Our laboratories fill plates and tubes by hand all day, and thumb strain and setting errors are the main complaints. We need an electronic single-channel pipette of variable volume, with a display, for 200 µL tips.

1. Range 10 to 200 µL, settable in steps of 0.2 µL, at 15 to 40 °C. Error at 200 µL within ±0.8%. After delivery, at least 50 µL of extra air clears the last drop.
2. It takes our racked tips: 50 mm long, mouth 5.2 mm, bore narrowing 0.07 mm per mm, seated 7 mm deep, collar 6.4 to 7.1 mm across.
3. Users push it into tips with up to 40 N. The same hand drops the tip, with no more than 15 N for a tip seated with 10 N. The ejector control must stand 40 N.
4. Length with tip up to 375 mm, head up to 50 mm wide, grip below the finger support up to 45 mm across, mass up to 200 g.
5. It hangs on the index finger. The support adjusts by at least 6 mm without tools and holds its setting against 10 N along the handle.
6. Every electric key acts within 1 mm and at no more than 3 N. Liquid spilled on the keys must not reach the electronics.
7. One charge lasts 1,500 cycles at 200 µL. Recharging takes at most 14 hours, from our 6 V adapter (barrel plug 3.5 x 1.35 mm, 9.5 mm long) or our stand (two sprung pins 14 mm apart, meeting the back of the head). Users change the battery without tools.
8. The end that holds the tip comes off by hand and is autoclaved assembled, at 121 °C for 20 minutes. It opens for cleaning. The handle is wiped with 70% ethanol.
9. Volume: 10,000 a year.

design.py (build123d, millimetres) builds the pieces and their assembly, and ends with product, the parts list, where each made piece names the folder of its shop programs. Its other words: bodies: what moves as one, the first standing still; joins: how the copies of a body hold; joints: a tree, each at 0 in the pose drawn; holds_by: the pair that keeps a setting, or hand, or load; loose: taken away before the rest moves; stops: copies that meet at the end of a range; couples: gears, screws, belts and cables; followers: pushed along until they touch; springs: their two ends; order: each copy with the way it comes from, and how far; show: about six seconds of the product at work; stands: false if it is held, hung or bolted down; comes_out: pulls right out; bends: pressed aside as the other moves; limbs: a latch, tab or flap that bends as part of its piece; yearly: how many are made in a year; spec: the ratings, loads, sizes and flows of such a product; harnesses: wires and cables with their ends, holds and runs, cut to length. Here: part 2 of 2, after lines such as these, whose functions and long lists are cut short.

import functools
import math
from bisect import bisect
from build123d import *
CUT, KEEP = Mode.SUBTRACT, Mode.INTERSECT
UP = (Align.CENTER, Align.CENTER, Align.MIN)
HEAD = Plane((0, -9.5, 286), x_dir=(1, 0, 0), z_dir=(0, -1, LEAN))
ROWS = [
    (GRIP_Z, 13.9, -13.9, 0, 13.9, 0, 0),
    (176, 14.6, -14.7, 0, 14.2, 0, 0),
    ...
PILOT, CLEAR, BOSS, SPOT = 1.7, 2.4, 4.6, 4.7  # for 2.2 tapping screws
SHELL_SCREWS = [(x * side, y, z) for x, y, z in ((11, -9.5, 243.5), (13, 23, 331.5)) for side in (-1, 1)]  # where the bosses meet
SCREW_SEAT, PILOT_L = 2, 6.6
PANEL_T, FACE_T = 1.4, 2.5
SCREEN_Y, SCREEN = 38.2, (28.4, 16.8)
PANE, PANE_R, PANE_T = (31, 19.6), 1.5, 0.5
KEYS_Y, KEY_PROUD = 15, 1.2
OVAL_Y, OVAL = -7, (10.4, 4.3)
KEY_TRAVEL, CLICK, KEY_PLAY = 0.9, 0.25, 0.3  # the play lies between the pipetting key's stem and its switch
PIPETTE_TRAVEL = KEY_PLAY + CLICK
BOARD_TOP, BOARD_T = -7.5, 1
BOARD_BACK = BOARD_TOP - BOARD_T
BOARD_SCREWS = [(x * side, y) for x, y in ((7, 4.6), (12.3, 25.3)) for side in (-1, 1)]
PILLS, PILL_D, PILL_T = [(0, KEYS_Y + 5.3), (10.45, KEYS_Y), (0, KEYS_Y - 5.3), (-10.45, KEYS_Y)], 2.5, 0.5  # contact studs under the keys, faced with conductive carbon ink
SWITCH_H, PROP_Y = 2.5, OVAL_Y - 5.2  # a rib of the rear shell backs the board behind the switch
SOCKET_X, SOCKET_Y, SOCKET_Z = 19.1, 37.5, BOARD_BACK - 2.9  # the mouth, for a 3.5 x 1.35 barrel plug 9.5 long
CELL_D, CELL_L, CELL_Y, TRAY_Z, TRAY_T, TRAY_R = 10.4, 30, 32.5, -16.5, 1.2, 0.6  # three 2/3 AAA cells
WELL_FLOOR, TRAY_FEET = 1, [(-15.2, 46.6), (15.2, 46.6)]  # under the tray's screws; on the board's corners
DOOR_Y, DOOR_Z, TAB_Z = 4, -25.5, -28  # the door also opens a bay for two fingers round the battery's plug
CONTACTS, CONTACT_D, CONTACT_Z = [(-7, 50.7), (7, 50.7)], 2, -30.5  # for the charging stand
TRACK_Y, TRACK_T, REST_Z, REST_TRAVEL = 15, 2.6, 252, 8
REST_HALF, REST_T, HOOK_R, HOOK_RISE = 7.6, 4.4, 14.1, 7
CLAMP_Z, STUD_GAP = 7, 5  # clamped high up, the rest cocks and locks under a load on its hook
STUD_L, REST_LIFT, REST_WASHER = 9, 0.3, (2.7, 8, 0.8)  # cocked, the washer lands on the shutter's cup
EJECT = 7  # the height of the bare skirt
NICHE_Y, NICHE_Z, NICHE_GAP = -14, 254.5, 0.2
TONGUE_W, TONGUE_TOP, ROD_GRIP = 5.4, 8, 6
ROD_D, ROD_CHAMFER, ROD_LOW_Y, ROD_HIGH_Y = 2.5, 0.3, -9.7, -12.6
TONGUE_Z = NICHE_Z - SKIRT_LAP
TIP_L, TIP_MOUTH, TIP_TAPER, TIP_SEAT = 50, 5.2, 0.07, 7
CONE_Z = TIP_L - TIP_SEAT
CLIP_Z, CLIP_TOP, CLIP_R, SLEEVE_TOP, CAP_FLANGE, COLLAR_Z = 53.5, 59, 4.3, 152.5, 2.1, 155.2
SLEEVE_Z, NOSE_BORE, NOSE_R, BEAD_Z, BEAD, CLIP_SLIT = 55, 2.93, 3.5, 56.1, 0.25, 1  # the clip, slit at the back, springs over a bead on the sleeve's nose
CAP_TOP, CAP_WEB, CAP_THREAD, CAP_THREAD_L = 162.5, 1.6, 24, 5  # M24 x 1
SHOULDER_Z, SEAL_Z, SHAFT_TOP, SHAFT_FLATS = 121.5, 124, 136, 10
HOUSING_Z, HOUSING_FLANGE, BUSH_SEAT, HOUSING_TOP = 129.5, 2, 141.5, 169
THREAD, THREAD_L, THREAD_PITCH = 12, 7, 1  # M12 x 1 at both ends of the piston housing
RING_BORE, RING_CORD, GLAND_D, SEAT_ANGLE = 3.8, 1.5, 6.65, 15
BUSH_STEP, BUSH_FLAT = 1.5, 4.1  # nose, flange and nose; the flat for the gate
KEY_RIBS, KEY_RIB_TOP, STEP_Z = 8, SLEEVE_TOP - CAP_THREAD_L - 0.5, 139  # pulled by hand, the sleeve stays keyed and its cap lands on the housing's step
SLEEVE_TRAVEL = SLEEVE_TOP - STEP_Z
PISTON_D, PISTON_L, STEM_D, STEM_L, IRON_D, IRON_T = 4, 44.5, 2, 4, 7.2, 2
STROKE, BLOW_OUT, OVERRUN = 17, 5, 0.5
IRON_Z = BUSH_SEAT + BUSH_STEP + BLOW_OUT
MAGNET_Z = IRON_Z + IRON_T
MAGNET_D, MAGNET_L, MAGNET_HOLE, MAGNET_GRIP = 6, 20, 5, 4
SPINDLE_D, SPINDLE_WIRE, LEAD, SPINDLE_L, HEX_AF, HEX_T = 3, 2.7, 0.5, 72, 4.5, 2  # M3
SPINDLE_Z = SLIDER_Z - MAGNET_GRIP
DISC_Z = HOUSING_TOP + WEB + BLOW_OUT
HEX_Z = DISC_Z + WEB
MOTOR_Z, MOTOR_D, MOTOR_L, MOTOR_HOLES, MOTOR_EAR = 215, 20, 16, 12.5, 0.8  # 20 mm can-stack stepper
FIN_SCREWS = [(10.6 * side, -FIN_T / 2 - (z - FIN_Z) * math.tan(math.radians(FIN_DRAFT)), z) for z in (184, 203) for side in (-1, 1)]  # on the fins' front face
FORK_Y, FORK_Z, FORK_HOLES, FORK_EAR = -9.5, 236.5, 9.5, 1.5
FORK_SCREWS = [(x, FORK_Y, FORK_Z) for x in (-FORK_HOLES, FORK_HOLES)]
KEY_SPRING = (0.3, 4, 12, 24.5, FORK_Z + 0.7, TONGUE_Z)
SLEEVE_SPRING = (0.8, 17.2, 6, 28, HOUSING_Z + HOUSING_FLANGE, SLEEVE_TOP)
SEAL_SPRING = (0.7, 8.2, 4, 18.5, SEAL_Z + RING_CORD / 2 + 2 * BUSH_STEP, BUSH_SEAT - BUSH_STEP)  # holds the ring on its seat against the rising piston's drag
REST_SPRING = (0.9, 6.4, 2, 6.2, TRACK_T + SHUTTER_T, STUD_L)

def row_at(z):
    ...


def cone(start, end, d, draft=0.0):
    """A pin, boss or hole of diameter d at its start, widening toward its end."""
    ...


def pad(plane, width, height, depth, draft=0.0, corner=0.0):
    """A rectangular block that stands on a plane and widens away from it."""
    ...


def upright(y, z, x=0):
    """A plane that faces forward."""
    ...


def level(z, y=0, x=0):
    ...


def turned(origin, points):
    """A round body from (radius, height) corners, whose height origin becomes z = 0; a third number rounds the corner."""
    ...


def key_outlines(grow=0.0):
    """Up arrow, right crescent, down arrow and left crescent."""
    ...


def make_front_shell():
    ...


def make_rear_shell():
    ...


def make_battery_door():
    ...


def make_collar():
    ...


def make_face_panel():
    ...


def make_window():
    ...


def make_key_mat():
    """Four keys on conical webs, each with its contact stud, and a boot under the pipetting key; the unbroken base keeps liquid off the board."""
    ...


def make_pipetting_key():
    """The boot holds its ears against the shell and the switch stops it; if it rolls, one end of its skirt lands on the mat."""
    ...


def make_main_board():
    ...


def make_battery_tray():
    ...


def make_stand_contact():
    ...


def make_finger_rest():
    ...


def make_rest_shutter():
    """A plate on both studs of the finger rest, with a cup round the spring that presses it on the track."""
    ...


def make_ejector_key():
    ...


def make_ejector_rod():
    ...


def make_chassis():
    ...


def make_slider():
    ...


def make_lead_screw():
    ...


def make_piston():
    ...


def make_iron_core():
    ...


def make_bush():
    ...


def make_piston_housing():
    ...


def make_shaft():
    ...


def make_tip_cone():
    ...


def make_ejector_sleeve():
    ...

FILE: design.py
def make_ejector_cap():
    r, foot, flange = CAP_THREAD / 2, SLEEVE_TOP - CAP_THREAD_L, SLEEVE_TOP + CAP_FLANGE
    with BuildPart() as cap:
        add(turned(SLEEVE_TOP, [(10.6, foot), (r - 0.4, foot), (r, foot + 0.4), (r, SLEEVE_TOP), (13.7, SLEEVE_TOP, 0.3), (13.7, flange, 0.3), (10.9, flange), (10.8, CAP_TOP), (8.6, CAP_TOP),
                                (8.5, SLEEVE_TOP + CAP_WEB), (6.65, SLEEVE_TOP + CAP_WEB), (6.6, SLEEVE_TOP), (10.5, SLEEVE_TOP)]))
        with PolarLocations(11.9, 16):  # flutes for the fingers
            add(cone((0, 0, CAP_FLANGE), (0, 0, CAP_TOP - SLEEVE_TOP), 2.8, 0.6), mode=CUT)
    return cap.part


def clip_slit():
    return pad(level(0, CLIP_R), CLIP_SLIT, 4, 20, 3.5)


def make_ejector_clip():
    r, floor = NOSE_R, SLEEVE_Z - 0.1
    socket = [(r + BEAD, CLIP_TOP), (r + 0.03, CLIP_TOP - 0.5), (r, BEAD_Z + BEAD), (r + BEAD, BEAD_Z), (r + BEAD, BEAD_Z - 0.45), (r - 0.05, floor), (NOSE_BORE + 0.02, floor)]
    with BuildPart() as clip:
        add(turned(CLIP_Z, [(NOSE_BORE, CLIP_Z), (CLIP_R - 0.05, CLIP_Z, 0.4), (CLIP_R, CLIP_TOP), *socket]))
        add(clip_slit(), mode=CUT)
    return clip.part


def make_spring(wire, outside, coils, free, low, high):
    with BuildPart() as spring:
        Cylinder(outside / 2, high - low, align=UP)
        Cylinder(outside / 2 - wire, high - low, align=UP, mode=CUT)
    return spring.part


# Bought parts
def make_tip():
    mouth = TIP_MOUTH / 2
    return turned(0, [(0.22, 0), (0.5, 0), (2.2, 23), (2.8, 41), (3.35, 41), (3.55, TIP_L), (mouth, TIP_L), (mouth - 5 * TIP_TAPER, TIP_L - 10), (1.8, 23)])


def make_o_ring():
    with BuildPart() as ring:
        Torus((RING_BORE + RING_CORD) / 2, RING_CORD / 2)
    return ring.part


def make_magnet():
    r, hole = MAGNET_D / 2, SPINDLE_D / 2
    return turned(0, [(0, 0), (r, 0, 0.3), (r, MAGNET_L), (hole, MAGNET_L), (hole, MAGNET_L - MAGNET_HOLE), (0, MAGNET_L - MAGNET_HOLE)])


def make_motor():
    with BuildPart() as motor:
        add(turned(0, [(1.7, -1.5), (4, -1.5), (4, 0), (MOTOR_D / 2, 0), (MOTOR_D / 2, MOTOR_L, 0.6), (1.7, MOTOR_L), (1.7, MOTOR_L - 1), (4.05, MOTOR_L - 1), (4.05, 1), (1.7, 1)]))
        with BuildSketch():
            SlotCenterToCenter(2 * MOTOR_HOLES, BOSS)
            Circle(5, mode=CUT)
            with GridLocations(2 * MOTOR_HOLES, 0, 2, 1):
                Circle(CLEAR / 2, mode=CUT)
        extrude(amount=MOTOR_EAR)
    return motor.part


def make_rotor_nut():
    return turned(0, [(SPINDLE_D / 2, 1.03), (4, 1.03), (4, MOTOR_L - 1.03), (SPINDLE_D / 2, MOTOR_L - 1.03)])


def make_optical_fork():  # 5 mm gap, holes at 19
    with BuildPart() as fork:
        with BuildSketch():
            Rectangle(12.4, 2.5 - FORK_Y, align=(Align.CENTER, Align.MIN))
            Rectangle(2 * FORK_HOLES + 5, FORK_EAR, align=(Align.CENTER, Align.MIN))
            with Locations((0, 4)):
                Rectangle(5, 12, align=(Align.CENTER, Align.MIN), mode=CUT)
        extrude(amount=2.5, both=True)
        for x in (-FORK_HOLES, FORK_HOLES):
            add(cone((x, 0, 0), (x, FORK_EAR, 0), CLEAR), mode=CUT)
    return fork.part


def make_display():  # without its four solder pins
    height = -BOARD_TOP - PANEL_T - 0.3
    with BuildPart() as display:
        Box(*PANE, height, align=UP)
        Box(PANE[0], PANE[1] - 5, height - 2.8, align=UP, mode=CUT)
    return display.part


def make_switch():
    with BuildPart() as switch:
        Box(4.2, 3.2, SWITCH_H - 0.6, align=UP)
        add(cone((0, 0, 1 - CLICK), (0, 0, SWITCH_H), 2.3), mode=CUT)
    return switch.part


def make_switch_button():
    return turned(0, [(0, 1), (1.1, 1), (1.1, SWITCH_H), (0, SWITCH_H)])


def make_battery():
    with BuildPart() as pack:
        with BuildSketch(Plane.XZ):
            SlotOverall(3 * CELL_D, CELL_D)
        extrude(amount=CELL_L / 2, both=True)
        fillet(pack.faces().filter_by(Axis.Y).edges(), 0.5)
    return pack.part


def make_screw():
    return turned(0, [(0, -6.5), (0.2, -6.5), (1.1, -4.75), (1.1, 0), (2.1, 0), (2.1, 1.8, 0.7), (0, 1.8)])


def make_washer(bore, outside, thickness):
    return turned(0, [(bore / 2, 0), (outside / 2, 0), (outside / 2, thickness), (bore / 2, thickness)])


def on_head(x, y, z, flip=False):
    return HEAD.location * Pos(x, y, z) * Rot(0, 180 * flip, 0)


def on_track(inward):
    return upright(TRACK_Y - inward, REST_Z + CLAMP_Z).location


if __name__ == "__main__":
    screw, bush, contact = make_screw(), make_bush(), make_stand_contact()
    assembly = Compound(children=[
        Location() * make_front_shell(),  # Front shell-1
        Location() * make_rear_shell(),  # Rear shell-1
        Pos(0, 0, COLLAR_Z) * make_collar(),  # Collar-1
        on_head(0, 0, 0) * make_face_panel(),  # Face panel-1
        on_head(0, SCREEN_Y, -PANEL_T) * make_window(),  # Window-1
        on_head(0, 0, BOARD_TOP) * make_key_mat(),  # Key mat-1
        on_head(0, OVAL_Y, 0) * make_pipetting_key(),  # Pipetting key-1
        on_head(0, 0, BOARD_TOP, True) * make_main_board(),  # Main board-1
        on_head(0, SCREEN_Y, BOARD_TOP) * make_display(),  # Display-1
        on_head(0, OVAL_Y, BOARD_TOP) * make_switch(),  # Switch-1
        on_head(0, OVAL_Y, BOARD_TOP) * make_switch_button(),  # Switch button-1
        on_head(0, 0, 0) * make_battery_tray(),  # Battery tray-1
        *[on_head(x, y, BOARD_BACK, True) * contact for x, y in CONTACTS],  # Stand contact
        on_head(0, CELL_Y, TRAY_Z - CELL_D / 2) * make_battery(),  # Battery-1
        on_head(0, 0, 0) * make_battery_door(),  # Battery door-1
        Pos(0, TRACK_Y, REST_Z) * make_finger_rest(),  # Finger rest-1
        on_track(TRACK_T) * make_rest_shutter(),  # Rest shutter-1
        on_track(REST_SPRING[4]) * make_spring(*REST_SPRING),  # Rest spring-1
        on_track(STUD_L) * make_washer(*REST_WASHER),  # Washer-1
        Pos(0, NICHE_Y, NICHE_Z) * make_ejector_key(),  # Ejector key-1
        Pos(0, ROD_LOW_Y, CAP_TOP) * make_ejector_rod(),  # Ejector rod-1
        Pos(0, ROD_HIGH_Y, KEY_SPRING[4]) * make_spring(*KEY_SPRING),  # Key spring-1
        Pos(0, FORK_Y, FORK_Z) * make_optical_fork(),  # Optical fork-1
        Pos(0, 0, MOTOR_Z) * make_chassis(),  # Chassis-1
        Pos(0, 0, MOTOR_Z) * make_motor(),  # Motor-1
        Pos(0, 0, MOTOR_Z) * make_rotor_nut(),  # Rotor nut-1
        Pos(0, 0, SPINDLE_Z) * make_lead_screw(),  # Lead screw-1
        Pos(0, 0, DISC_Z) * make_slider(),  # Slider-1
        Pos(0, 0, MAGNET_Z) * make_magnet(),  # Magnet-1
        Pos(0, 0, IRON_Z) * make_iron_core(),  # Iron core-1
        Pos(0, 0, IRON_Z) * make_piston(),  # Piston-1
        Pos(0, 0, HOUSING_Z) * make_piston_housing(),  # Piston housing-1
        *[Pos(0, 0, z) * bush for z in (SEAL_SPRING[4] - BUSH_STEP / 2, SEAL_SPRING[5] + BUSH_STEP / 2)],  # Bush
        Pos(0, 0, SEAL_SPRING[4]) * make_spring(*SEAL_SPRING),  # Seal spring-1
        Pos(0, 0, SEAL_Z) * make_o_ring(),  # O-ring-1
        Pos(0, 0, CONE_Z) * make_shaft(),  # Shaft-1
        Pos(0, 0, CONE_Z) * make_tip_cone(),  # Tip cone-1
        Pos(0, 0, SLEEVE_Z) * make_ejector_sleeve(),  # Ejector sleeve-1
        Pos(0, 0, SLEEVE_SPRING[4]) * make_spring(*SLEEVE_SPRING),  # Sleeve spring-1
        Pos(0, 0, SLEEVE_TOP) * make_ejector_cap(),  # Ejector cap-1
        Pos(0, 0, CLIP_Z) * make_ejector_clip(),  # Ejector clip-1
        Location() * make_tip(),  # Tip-1
        *[on_head(x, y, BOARD_BACK - WELL_FLOOR * (y > KEYS_Y), True) * screw for x, y in BOARD_SCREWS],  # Screw
        *[Pos(x, y + FORK_EAR, z) * Rot(-90, 0, 0) * screw for x, y, z in FORK_SCREWS],  # Screw
        *[Pos(x, 0, MOTOR_Z + MOTOR_EAR) * screw for x in (-MOTOR_HOLES, MOTOR_HOLES)],  # Screw
        *[Pos(x, y + SCREW_SEAT, z) * Rot(-90, 0, 0) * screw for x, y, z in SHELL_SCREWS],  # Screw
        on_track(STUD_L + REST_WASHER[2]) * screw,  # Screw
        *[Pos(x, -y, z) * Rot(-90, 0, 0) * screw for x, y, z in FIN_SCREWS],  # Screw
    ])


USUAL = "usual for such parts, not measured"


def head(x, y, z):
    return list(HEAD.from_local_coords((x, y, z)))


def made(name, material, finish, **more):
    return {name: {"folder": name.lower().replace(" ", "_"), "material": material, "finish": finish, **more}}


def thread(male, d, pitch, z0, z1):
    return {"male": male, "d": d, "pitch": pitch, "from": [0, 0, z0], "to": [0, 0, z1]}


def put(*copies, way=None, travel=40, **more):
    return {"put": list(copies), **({"from": way, "travel": travel} if way else {}), **more}


def screws(*numbers):
    return [f"Screw-{n}" for n in numbers]


def spring(copy, sizes, low, high, y=0):
    return {"copy": copy, "from": [low, [0, y, sizes[4]]], "to": [high, [0, y, sizes[5]]]}


def leads(name, after, plug, unit, at, out, via, wires):
    """The leads of a bought unit, plugged into the board; each wire is (net, size and colour, amps)."""
    return {"name": name, "after": after,
            "ends": {"plug": {"board": "Main board-1", "ref": plug}, "unit": {"on": unit, "by": "lead", "at": at, "out": out, "row": [-1, 0, 0], "pitch": 0.9}},
            "runs": [["plug", *via, "unit"]],
            "wires": [[net, f"plug.{pin}", f"unit.{pin}", wire, amps] for pin, (net, wire, amps) in enumerate(wires, 1)]}


def act(name, joint, grip, at, by, curve, source=USUAL):
    return {"act": name, "joint": joint, "from": curve[0][0], "to": curve[-1][0], "grip": grip, "at": at, "hold": "Front shell-1", "by": by, "curve": curve, "source": source}


def mat_key(name, key):
    """A key that sinks on its web until its carbon-faced stud bridges the gold fingers of the board."""
    box = key.bounding_box()
    way, end = (1, box.max.Y) if box.max.Y > KEYS_Y else (-1, box.min.Y)
    return {"name": name, "of": "Key mat-1", "box": [[box.min.X, box.min.Y, KEY_TRAVEL - 0.002], [box.max.X, box.max.Y, KEY_PROUD - BOARD_TOP + 1]],
            "at": head(box.center().X, end - way * KEY_TRAVEL / math.radians(1), BOARD_TOP / 2), "axis": [-way, 0, 0], "range": [0, 1]}


GREY, DARK = "#cfcfd4 plastic", "#171a24 plastic"
ABOVE, BELOW, BEFORE, BEHIND = [0, 0, 1], [0, 0, -1], [0, -1, 0], [0, 1, 0]
OUT, IN = list(HEAD.z_dir), list(-HEAD.z_dir)
TURNS, UNSCREW = 360 / LEAD, 360 * (THREAD_L + 3) / THREAD_PITCH
MOTOR = "linear stepper motor 20 x 16, bipolar, 7.5 degrees, 3 V 1.2 W, 4 N mm, 12 N thrust, with M3 rotor nut and leads"
SWITCH = "tact switch 4.2 x 3.2 x 2.5, 1.6 N, 16 V 50 mA"
MAT_KEYS = ("up key", "right key", "down key", "left key")
THREADS = {
    "Chassis": [thread(False, THREAD, THREAD_PITCH, HOUSING_TOP - THREAD_L - MOTOR_Z, HOUSING_TOP - MOTOR_Z)],
    "Piston housing": [thread(False, THREAD, THREAD_PITCH, 0, SHAFT_TOP - HOUSING_Z), thread(True, THREAD, THREAD_PITCH, HOUSING_TOP - THREAD_L - HOUSING_Z, HOUSING_TOP - HOUSING_Z)],
    "Shaft": [thread(True, THREAD, THREAD_PITCH, HOUSING_Z - CONE_Z, SHAFT_TOP - CONE_Z)],
    "Ejector sleeve": [thread(False, CAP_THREAD, THREAD_PITCH, KEY_RIB_TOP - SLEEVE_Z, SLEEVE_TOP - SLEEVE_Z)],
    "Ejector cap": [thread(True, CAP_THREAD, THREAD_PITCH, -CAP_THREAD_L, 0)],
    "Lead screw": [thread(True, SPINDLE_D, LEAD, 0, HEX_Z - SPINDLE_Z - LEAD), thread(True, SPINDLE_D, LEAD, HEX_Z - SPINDLE_Z + HEX_T + LEAD, SPINDLE_L)],
}

product = {
    "name": "Electronic single-channel pipette, 200 microlitres",
    "yearly": 10000,
    "stands": False,
    "pieces": {
        **made("Front shell", "PC-ABS", GREY),
        **made("Rear shell", "PC-ABS", GREY),
        **made("Collar", "PP", GREY),
        **made("Face panel", "PC-ABS", DARK),
        **made("Window", "PC", "clear"),
        **made("Key mat", "silicone", "#2b3142 rubber"),
        **made("Pipetting key", "PC-ABS", "#a9abb8 plastic"),
        **made("Main board", "FR4", "green"),
        **made("Battery tray", "PC-ABS", GREY),
        **made("Stand contact", "brass C260", "gold"),
        **made("Battery door", "PC-ABS", GREY),
        **made("Finger rest", "PC-ABS", "#a4a4aa plastic"),
        **made("Rest shutter", "acetal (POM)", GREY),
        **made("Rest spring", "stainless steel 304", "stainless steel"),
        **made("Ejector key", "PC-ABS", "#f0cd1e plastic"),
        **made("Ejector rod", "stainless steel 304", "stainless steel"),
        **made("Key spring", "stainless steel 304", "stainless steel"),
        **made("Chassis", "PBT-GF30", "black plastic", threads=THREADS["Chassis"]),
        **made("Lead screw", "stainless steel 304", "stainless steel", threads=THREADS["Lead screw"]),
        **made("Slider", "acetal (POM)", "white plastic"),
        **made("Iron core", "stainless steel 430", "stainless steel"),
        **made("Piston", "stainless steel 316", "stainless steel"),
        **made("Piston housing", "PP medical", GREY, threads=THREADS["Piston housing"]),
        **made("Bush", "PVDF", "white plastic"),
        **made("Seal spring", "stainless steel 304", "stainless steel"),
        **made("Shaft", "PP medical", GREY, threads=THREADS["Shaft"]),
        **made("Tip cone", "TPE", "black rubber"),  # an autoclavable vulcanisate of EPDM in PP (TPV, 60 Shore A), which fuses to the shaft
        **made("Ejector sleeve", "PP medical", GREY, threads=THREADS["Ejector sleeve"]),
        **made("Sleeve spring", "stainless steel 304", "stainless steel"),
        **made("Ejector cap", "PP medical", GREY, threads=THREADS["Ejector cap"]),
        **made("Ejector clip", "PP medical", GREY),
        "Display": {"bought": "segment LCD module 31 x 19.6, I2C, 3 V 0.2 mA, solder pins", "material": "glass", "finish": "#9aa088 plastic", "grams": 5},
        "Switch": {"bought": SWITCH, "finish": "black plastic", "grams": 0.1},
        "Switch button": {"bought": SWITCH, "finish": "black plastic", "grams": 0.02},
        "Battery": {"bought": "NiMH battery pack 3 x 2/3 AAA, 3.6 V 400 mAh, with resettable fuse and lead", "finish": "#2f7d4a plastic", "grams": 23},
        "Optical fork": {"bought": "slotted optical sensor, 5 mm gap, 3 V 10 mA, with leads", "finish": "black plastic", "grams": 1.2},
        "Motor": {"bought": MOTOR, "material": "steel", "finish": "zinc steel", "grams": 22},
        "Rotor nut": {"bought": MOTOR, "material": "acetal (POM)", "finish": "white plastic", "grams": 3, "threads": [thread(False, SPINDLE_D, LEAD, 1, MOTOR_L - 1)]},
        "Magnet": {"bought": "neodymium bar magnet 6 x 20, tapped M3, 10 N", "material": "steel", "finish": "nickel", "grams": 4, "threads": [thread(False, SPINDLE_D, LEAD, MAGNET_L - MAGNET_HOLE, MAGNET_L)]},
        "O-ring": {"bought": f"ORING {RING_BORE}x{RING_CORD}", "material": "rubber EPDM"},  # 60 Shore A, thinly greased with silicone
        "Tip": {"bought": "pipette tip 200 microlitres", "material": "PP medical", "finish": "#e6d5a0 plastic", "grams": 0.3},
        "Screw": {"bought": "TAPPING 2.2x6.5"},
        "Washer": {"bought": "large washer DIN 9021, 2.7 x 8 x 0.8", "material": "steel", "finish": "zinc steel", "grams": 0.3},
    },
    "bodies": {
        "handle": ["Front shell-1"],
        "rest": ["Finger rest-1", "Rest shutter-1", "Rest spring-1", "Washer-1", "Screw-13"],
        "pipetting key": ["Pipetting key-1"],
        "switch button": ["Switch button-1"],
        "ejector": ["Ejector key-1", "Ejector rod-1"],
        "rotor": ["Rotor nut-1"],
        "spindle": ["Lead screw-1", "Slider-1", "Magnet-1"],
        "lower unit": ["Piston housing-1", "Shaft-1", "Tip cone-1", "O-ring-1", "Bush-1", "Bush-2", "Seal spring-1"],
        "piston": ["Piston-1", "Iron core-1"],
        "sleeve": ["Ejector sleeve-1", "Ejector cap-1", "Ejector clip-1"],
        "tip": ["Tip-1"],
    },
    "joins": [
        ["Face panel-1", "Front shell-1", "glue"],  # seals the seat, in which the board's screws clamp the panel
        ["Window-1", "Face panel-1", "glue"],
        ["Display-1", "Main board-1", "solder"],
        ["Switch-1", "Main board-1", "solder"],
        ["Stand contact-1", "Main board-1", "solder"],
        ["Stand contact-2", "Main board-1", "solder"],
        ["Collar-1", "Front shell-1", "snap"],
        ["Collar-1", "Rear shell-1", "snap"],
        ["Battery door-1", "Rear shell-1", "snap"],
        ["Ejector rod-1", "Ejector key-1", "glue"],
        ["Magnet-1", "Lead screw-1", "glue"],  # screwed on with thread lock
        ["Iron core-1", "Piston-1", "press"],  # knurled
        ["Tip cone-1", "Shaft-1", "overmould"],
        ["Ejector clip-1", "Ejector sleeve-1", "snap"],
    ],
    "joints": [
        {"name": "rest", "type": "slide", "on": "handle", "moves": "rest", "at": [0, TRACK_Y, REST_Z], "axis": BELOW, "range": [0, REST_TRAVEL], "holds_by": ["Finger rest-1", "Rear shell-1"]},
        {"name": "pipette", "type": "slide", "on": "handle", "moves": "pipetting key", "at": head(0, OVAL_Y, 0), "axis": IN, "range": [0, PIPETTE_TRAVEL]},
        {"name": "click", "type": "slide", "on": "handle", "moves": "switch button", "at": head(0, OVAL_Y, BOARD_TOP), "axis": IN, "range": [0, CLICK]},
        {"name": "eject", "type": "slide", "on": "handle", "moves": "ejector", "at": [0, ROD_HIGH_Y, TONGUE_Z], "axis": BELOW, "range": [0, EJECT]},
        {"name": "motor", "type": "hinge", "on": "handle", "moves": "rotor", "at": [0, 0, MOTOR_Z + MOTOR_L / 2], "axis": BELOW, "range": [-BLOW_OUT * TURNS, STROKE * TURNS]},
        {"name": "stroke", "type": "slide", "on": "handle", "moves": "spindle", "at": [0, 0, DISC_Z], "axis": ABOVE, "range": [-BLOW_OUT, STROKE]},
        {"name": "unscrew", "type": "screw", "on": "handle", "moves": "lower unit", "at": [0, 0, HOUSING_TOP], "axis": BELOW, "pitch": THREAD_PITCH, "range": [0, UNSCREW], "comes_out": True},
        {"name": "piston", "type": "slide", "on": "lower unit", "moves": "piston", "at": [0, 0, SEAL_Z], "axis": ABOVE, "range": [-BLOW_OUT, STROKE + OVERRUN]},
        {"name": "sleeve", "type": "slide", "on": "lower unit", "moves": "sleeve", "at": [0, 0, SLEEVE_TOP], "axis": BELOW, "range": [0, SLEEVE_TRAVEL]},
        {"name": "tip", "type": "slide", "on": "lower unit", "moves": "tip", "at": [0, 0, TIP_L], "axis": BELOW, "range": [0, TIP_SEAT + 3], "loose": True, "holds_by": ["Tip-1", "Tip cone-1"]},
    ],
    "stops": [
        {"joint": "rest", "at": 0, "between": ["Finger rest-1", "Rear shell-1"]},
        {"joint": "rest", "at": REST_TRAVEL, "between": ["Finger rest-1", "Rear shell-1"]},
        {"joint": "pipette", "at": 0, "between": ["Pipetting key-1", "Front shell-1"]},
        *[{"joint": name, "at": 1, "between": [name, "Main board-1"]} for name in MAT_KEYS],
        {"joint": "click", "at": CLICK, "between": ["Switch button-1", "Switch-1"]},
        {"joint": "eject", "at": 0, "between": ["Ejector key-1", "Front shell-1"]},
        {"joint": "eject", "at": EJECT, "between": ["Ejector key-1", "Front shell-1"]},
        {"joint": "stroke", "at": -BLOW_OUT, "between": ["Slider-1", "Chassis-1"]},
        {"joint": "stroke", "at": STROKE, "between": ["Slider-1", "Motor-1"]},
        {"joint": "unscrew", "at": 0, "between": ["Piston housing-1", "Chassis-1"]},
        {"joint": "piston", "at": -BLOW_OUT, "between": ["Iron core-1", "Bush-2"]},
        {"joint": "piston", "at": STROKE + OVERRUN, "between": ["Iron core-1", "Piston housing-1"]},
        {"joint": "sleeve", "at": 0, "between": ["Ejector sleeve-1", "Shaft-1"]},
        {"joint": "sleeve", "at": SLEEVE_TRAVEL, "between": ["Ejector cap-1", "Piston housing-1"]},
    ],
    "limbs": [mat_key(*key) for key in zip(MAT_KEYS, key_outlines(0.1))],
    "bends": [["Key mat-1", "Pipetting key-1"]],
    "couples": [{"follows": "stroke", "drive": "motor", "ratio": 1 / TURNS, "between": ["Lead screw-1", "Rotor nut-1"]}],
    "followers": [
        {"joint": "click", "between": ["Switch button-1", "Pipetting key-1"], "toward": -1},  # by the switch's dome
        {"joint": "piston", "between": ["Iron core-1", "Magnet-1"], "toward": 1},  # by the magnet's pull, not by a spring or weight
        {"joint": "sleeve", "between": ["Ejector cap-1", "Ejector rod-1"], "toward": -1},
        {"joint": "tip", "between": ["Tip-1", "Ejector clip-1"], "toward": -1},  # once stripped, a tip falls off and doesn't follow the clip back
    ],
    "springs": [
        spring("Key spring-1", KEY_SPRING, "handle", "ejector", ROD_HIGH_Y),
        spring("Sleeve spring-1", SLEEVE_SPRING, "lower unit", "sleeve"),
    ],
    "harnesses": [
        leads("Motor leads", "@drive", "J2", "Motor-1", [4.5, 6, MOTOR_Z + MOTOR_L], ABOVE, [48, [7, -4, 257], [4.8, 4, 244]],
              [(net, f"AWG30 {colour}", 0.2) for net, colour in zip(("A1", "A2", "B2", "B1"), ("red", "blue", "yellow", "white"))]),
        leads("Fork leads", "@drive", "J3", "Optical fork-1", [-4.6, FORK_Y + 2.5, FORK_Z + 2.5], ABOVE, [36, [-6.5, -5, 254]],
              [("RETURN", "AWG30 black", 0.01), ("HOME", "AWG30 green", 0.001), ("LED", "AWG30 red", 0.01)]),
        leads("Battery leads", "Collar-1", "J1", "Battery-1", head(CELL_D / 2, CELL_Y - CELL_L / 2, TRAY_Z - CELL_D / 2), list(-HEAD.y_dir), [55, head(-3, 9, -24), head(-9, 4, -20), head(-4, 1, -16), head(7, 4, -18)],
              [("GND", "AWG26 black", 0.5), ("+BATT", "AWG26 red", 0.5)]),
    ],
    "order": [
        put("Front shell-1"),
        put("Face panel-1", way=OUT),
        put("Window-1", way=IN),
        put("Pipetting key-1", way=IN),
        put("Key mat-1", way=IN),
        {"group": "electronics", "steps": [
            put("Main board-1"),
            put("Switch-1", "Switch button-1", way=OUT),
            put("Stand contact-1", "Stand contact-2", way=IN),
            put("Display-1", way=OUT),
        ]},
        put("@electronics", way=IN),
        put("Battery tray-1", way=IN),
        put(*screws(1, 2, 3, 4), way=IN),
        put("Ejector key-1", turn={"at": [0, ROD_HIGH_Y, NICHE_Z + 4], "axis": [1, 0, 0], "angle": 20}, path=[[0, -0.6, 3.2], [0, -30, 0]]),  # skirt first, behind the sill
        {"group": "rod", "steps": [put("Ejector rod-1"), put("Key spring-1", way=ABOVE, travel=45)]},
        put("@rod", path=[[0, 0, -ROD_GRIP - 0.5], [0, 40, 0]]),
        put("Optical fork-1", way=BEHIND),
        put(*screws(5, 6), way=BEHIND),
        {"group": "spindle", "steps": [put("Lead screw-1"), put("Slider-1", way=BELOW, travel=45), put("Magnet-1", way=BELOW)]},
        {"group": "drive", "steps": [
            put("Chassis-1"),
            put("@spindle", way=ABOVE, travel=70),
            put("Motor-1", "Rotor nut-1", way=ABOVE),
            put(*screws(7, 8), way=ABOVE),
        ]},
        put("@drive", way=BEHIND),
        put(*screws(14, 15, 16, 17), way=BEHIND),
        {"group": "back", "steps": [
            put("Rear shell-1"),
            put("Finger rest-1", way=BEHIND),
            *[put(copy, way=BEFORE) for copy in ("Rest shutter-1", "Rest spring-1", "Washer-1", "Screw-13")],
        ]},
        put("@back", way=BEHIND, travel=50),
        put(*screws(9, 10, 11, 12), way=BEHIND),
        put("Collar-1", way=BELOW),
        put("Battery-1", way=IN),
        put("Battery door-1", turn={"at": head(0, DOOR_Y, TAB_Z - 3), "axis": [-1, 0, 0], "angle": 25}, path=[[0, 3, 3], [0, 40, 0]]),
        {"group": "piston", "steps": [put("Piston-1"), put("Iron core-1", way=ABOVE)]},
        {"group": "lower unit", "steps": [
            put("Shaft-1"),
            put("Tip cone-1", way=BELOW),  # moulded on, not fitted
            *[put(copy, way=ABOVE) for copy in ("O-ring-1", "Bush-1", "Seal spring-1", "Bush-2")],
            put("@piston", way=ABOVE, travel=45),
            put("Piston housing-1", way=ABOVE),
            put("Ejector sleeve-1", way=BELOW, travel=115),
            put("Sleeve spring-1", way=ABOVE, travel=45),
            put("Ejector cap-1", way=ABOVE),
        ]},
        put("@lower unit", way=BELOW),
        put("Ejector clip-1", way=BELOW),
        put("Tip-1", way=BELOW),
    ],
    "show": [
        *[{"move": {key: at}, "seconds": 0.2} for key, down in (("up key", 1), ("pipette", PIPETTE_TRAVEL)) for at in (down, 0)],
        {"move": {"motor": 16 * TURNS}, "seconds": 1.6},
        *[{"move": {"pipette": at}, "seconds": 0.2} for at in (PIPETTE_TRAVEL, 0)],
        {"move": {"motor": -4 * TURNS}, "seconds": 1.6},
        {"move": {"motor": 0}, "seconds": 0.4},
        {"move": {"eject": EJECT}, "seconds": 1.2},
    ],
    "spec": {
        "size": [None, None, ROWS[-1][0]], "grams": 170, "volts": 3.6,
        "mates": [["Tip cone-1", "tip cone 200"], ["Tip-1", "tip 200"]],
        # only the tip meets the sample, the others its vapour, and only the lower unit is autoclaved
        "wetted": ["Tip-1", "Tip cone-1", "Shaft-1", "O-ring-1", "Piston-1"], "meets": ["water", "ethanol", "autoclave"], "range_c": [15, 40],
        "flows": [{"of": "air", "bar": 0.1, "in": [0, 0, CONE_Z + 1], "out": [0, 0, IRON_Z - PISTON_L - BLOW_OUT - 2], "bore": 1.5}],
        "work": [{"drive": "motor", "by": "motor", "out": "piston", "travel": STROKE + BLOW_OUT, "newtons": 5, "rated": 4},  # the seal's breakaway after a rest; the motor's torque in N mm
                 {"drive": "eject", "by": "finger", "out": "sleeve", "travel": EJECT, "newtons": 6}],
        "loads": [{"on": "Shaft-1", "newtons": 50, "way": ABOVE, "at": [0, 0, CONE_Z]}, {"joint": "eject", "newtons": 45}],
        "acts": [
            {"act": "lift", "mate": "bench", "grip": "Front shell-1", "at": [row_at(215)[1], -1, 215], "by": ["weight"], "curve": [[0, 1.7], [50, 1.7]], "source": "worked"},
            act("set the finger rest", "rest", "Finger rest-1", [REST_HALF, TRACK_Y + 1.2, REST_Z + CLAMP_Z], ["Rest spring-1", ["Finger rest-1", "Rear shell-1"], ["Rest shutter-1", "Rear shell-1"]], [[0, 20], [0.5, 16], [REST_TRAVEL, 16]]),
            act("key press", "up key", "Key mat-1", head(*PILLS[0], KEY_PROUD), ["snap of the rubber web"], [[0, 0], [0.5, 1.8], [0.9, 1], [1, 3]]),
            # in use a rack holds the tip and the hand pushes the grip
            act("tip on", "tip", "Tip-1", [3.45, 0, TIP_L - 4.5], [["Tip-1", "Tip cone-1"]], [[TIP_SEAT + 3, 0], [0.6, 0], [0, 10]]),
            act("key press", "pipette", "Pipetting key-1", head(0, OVAL_Y, KEY_PROUD), ["boot of the mat", "dome of the bought switch"],
                [[0, 0.3], [KEY_PLAY, 0.8], [KEY_PLAY + 0.15, 2.6], [KEY_PLAY + 0.22, 2], [PIPETTE_TRAVEL, 4]]),
            act("tip eject", "eject", "Ejector key-1", [0, NICHE_Y - 5.6, NICHE_Z + 18.5], ["Key spring-1", "Sleeve spring-1", ["Tip-1", "Tip cone-1"]], [[0, 1.9], [3.5, 2.8], [3.6, 12], [4.1, 3], [EJECT, 3.7]], "worked, for a tip seated with 10 N"),
            {"act": "plug in the charger", "mate": "barrel plug 3.5 x 1.35", "hold": "Front shell-1", "at": head(-SOCKET_X, SOCKET_Y, SOCKET_Z),
             "by": ["contact spring of the bought socket"], "curve": [[0, 0], [3, 8], [7, 5]], "source": USUAL},
            act("unscrew the lower unit", "unscrew", "Ejector sleeve-1", [12.9, 0, 143], [["Piston housing-1", "Chassis-1"]], [[0, 200], [30, 25], [360 * THREAD_L, 15], [UNSCREW, 0]]),
        ],
    },
}
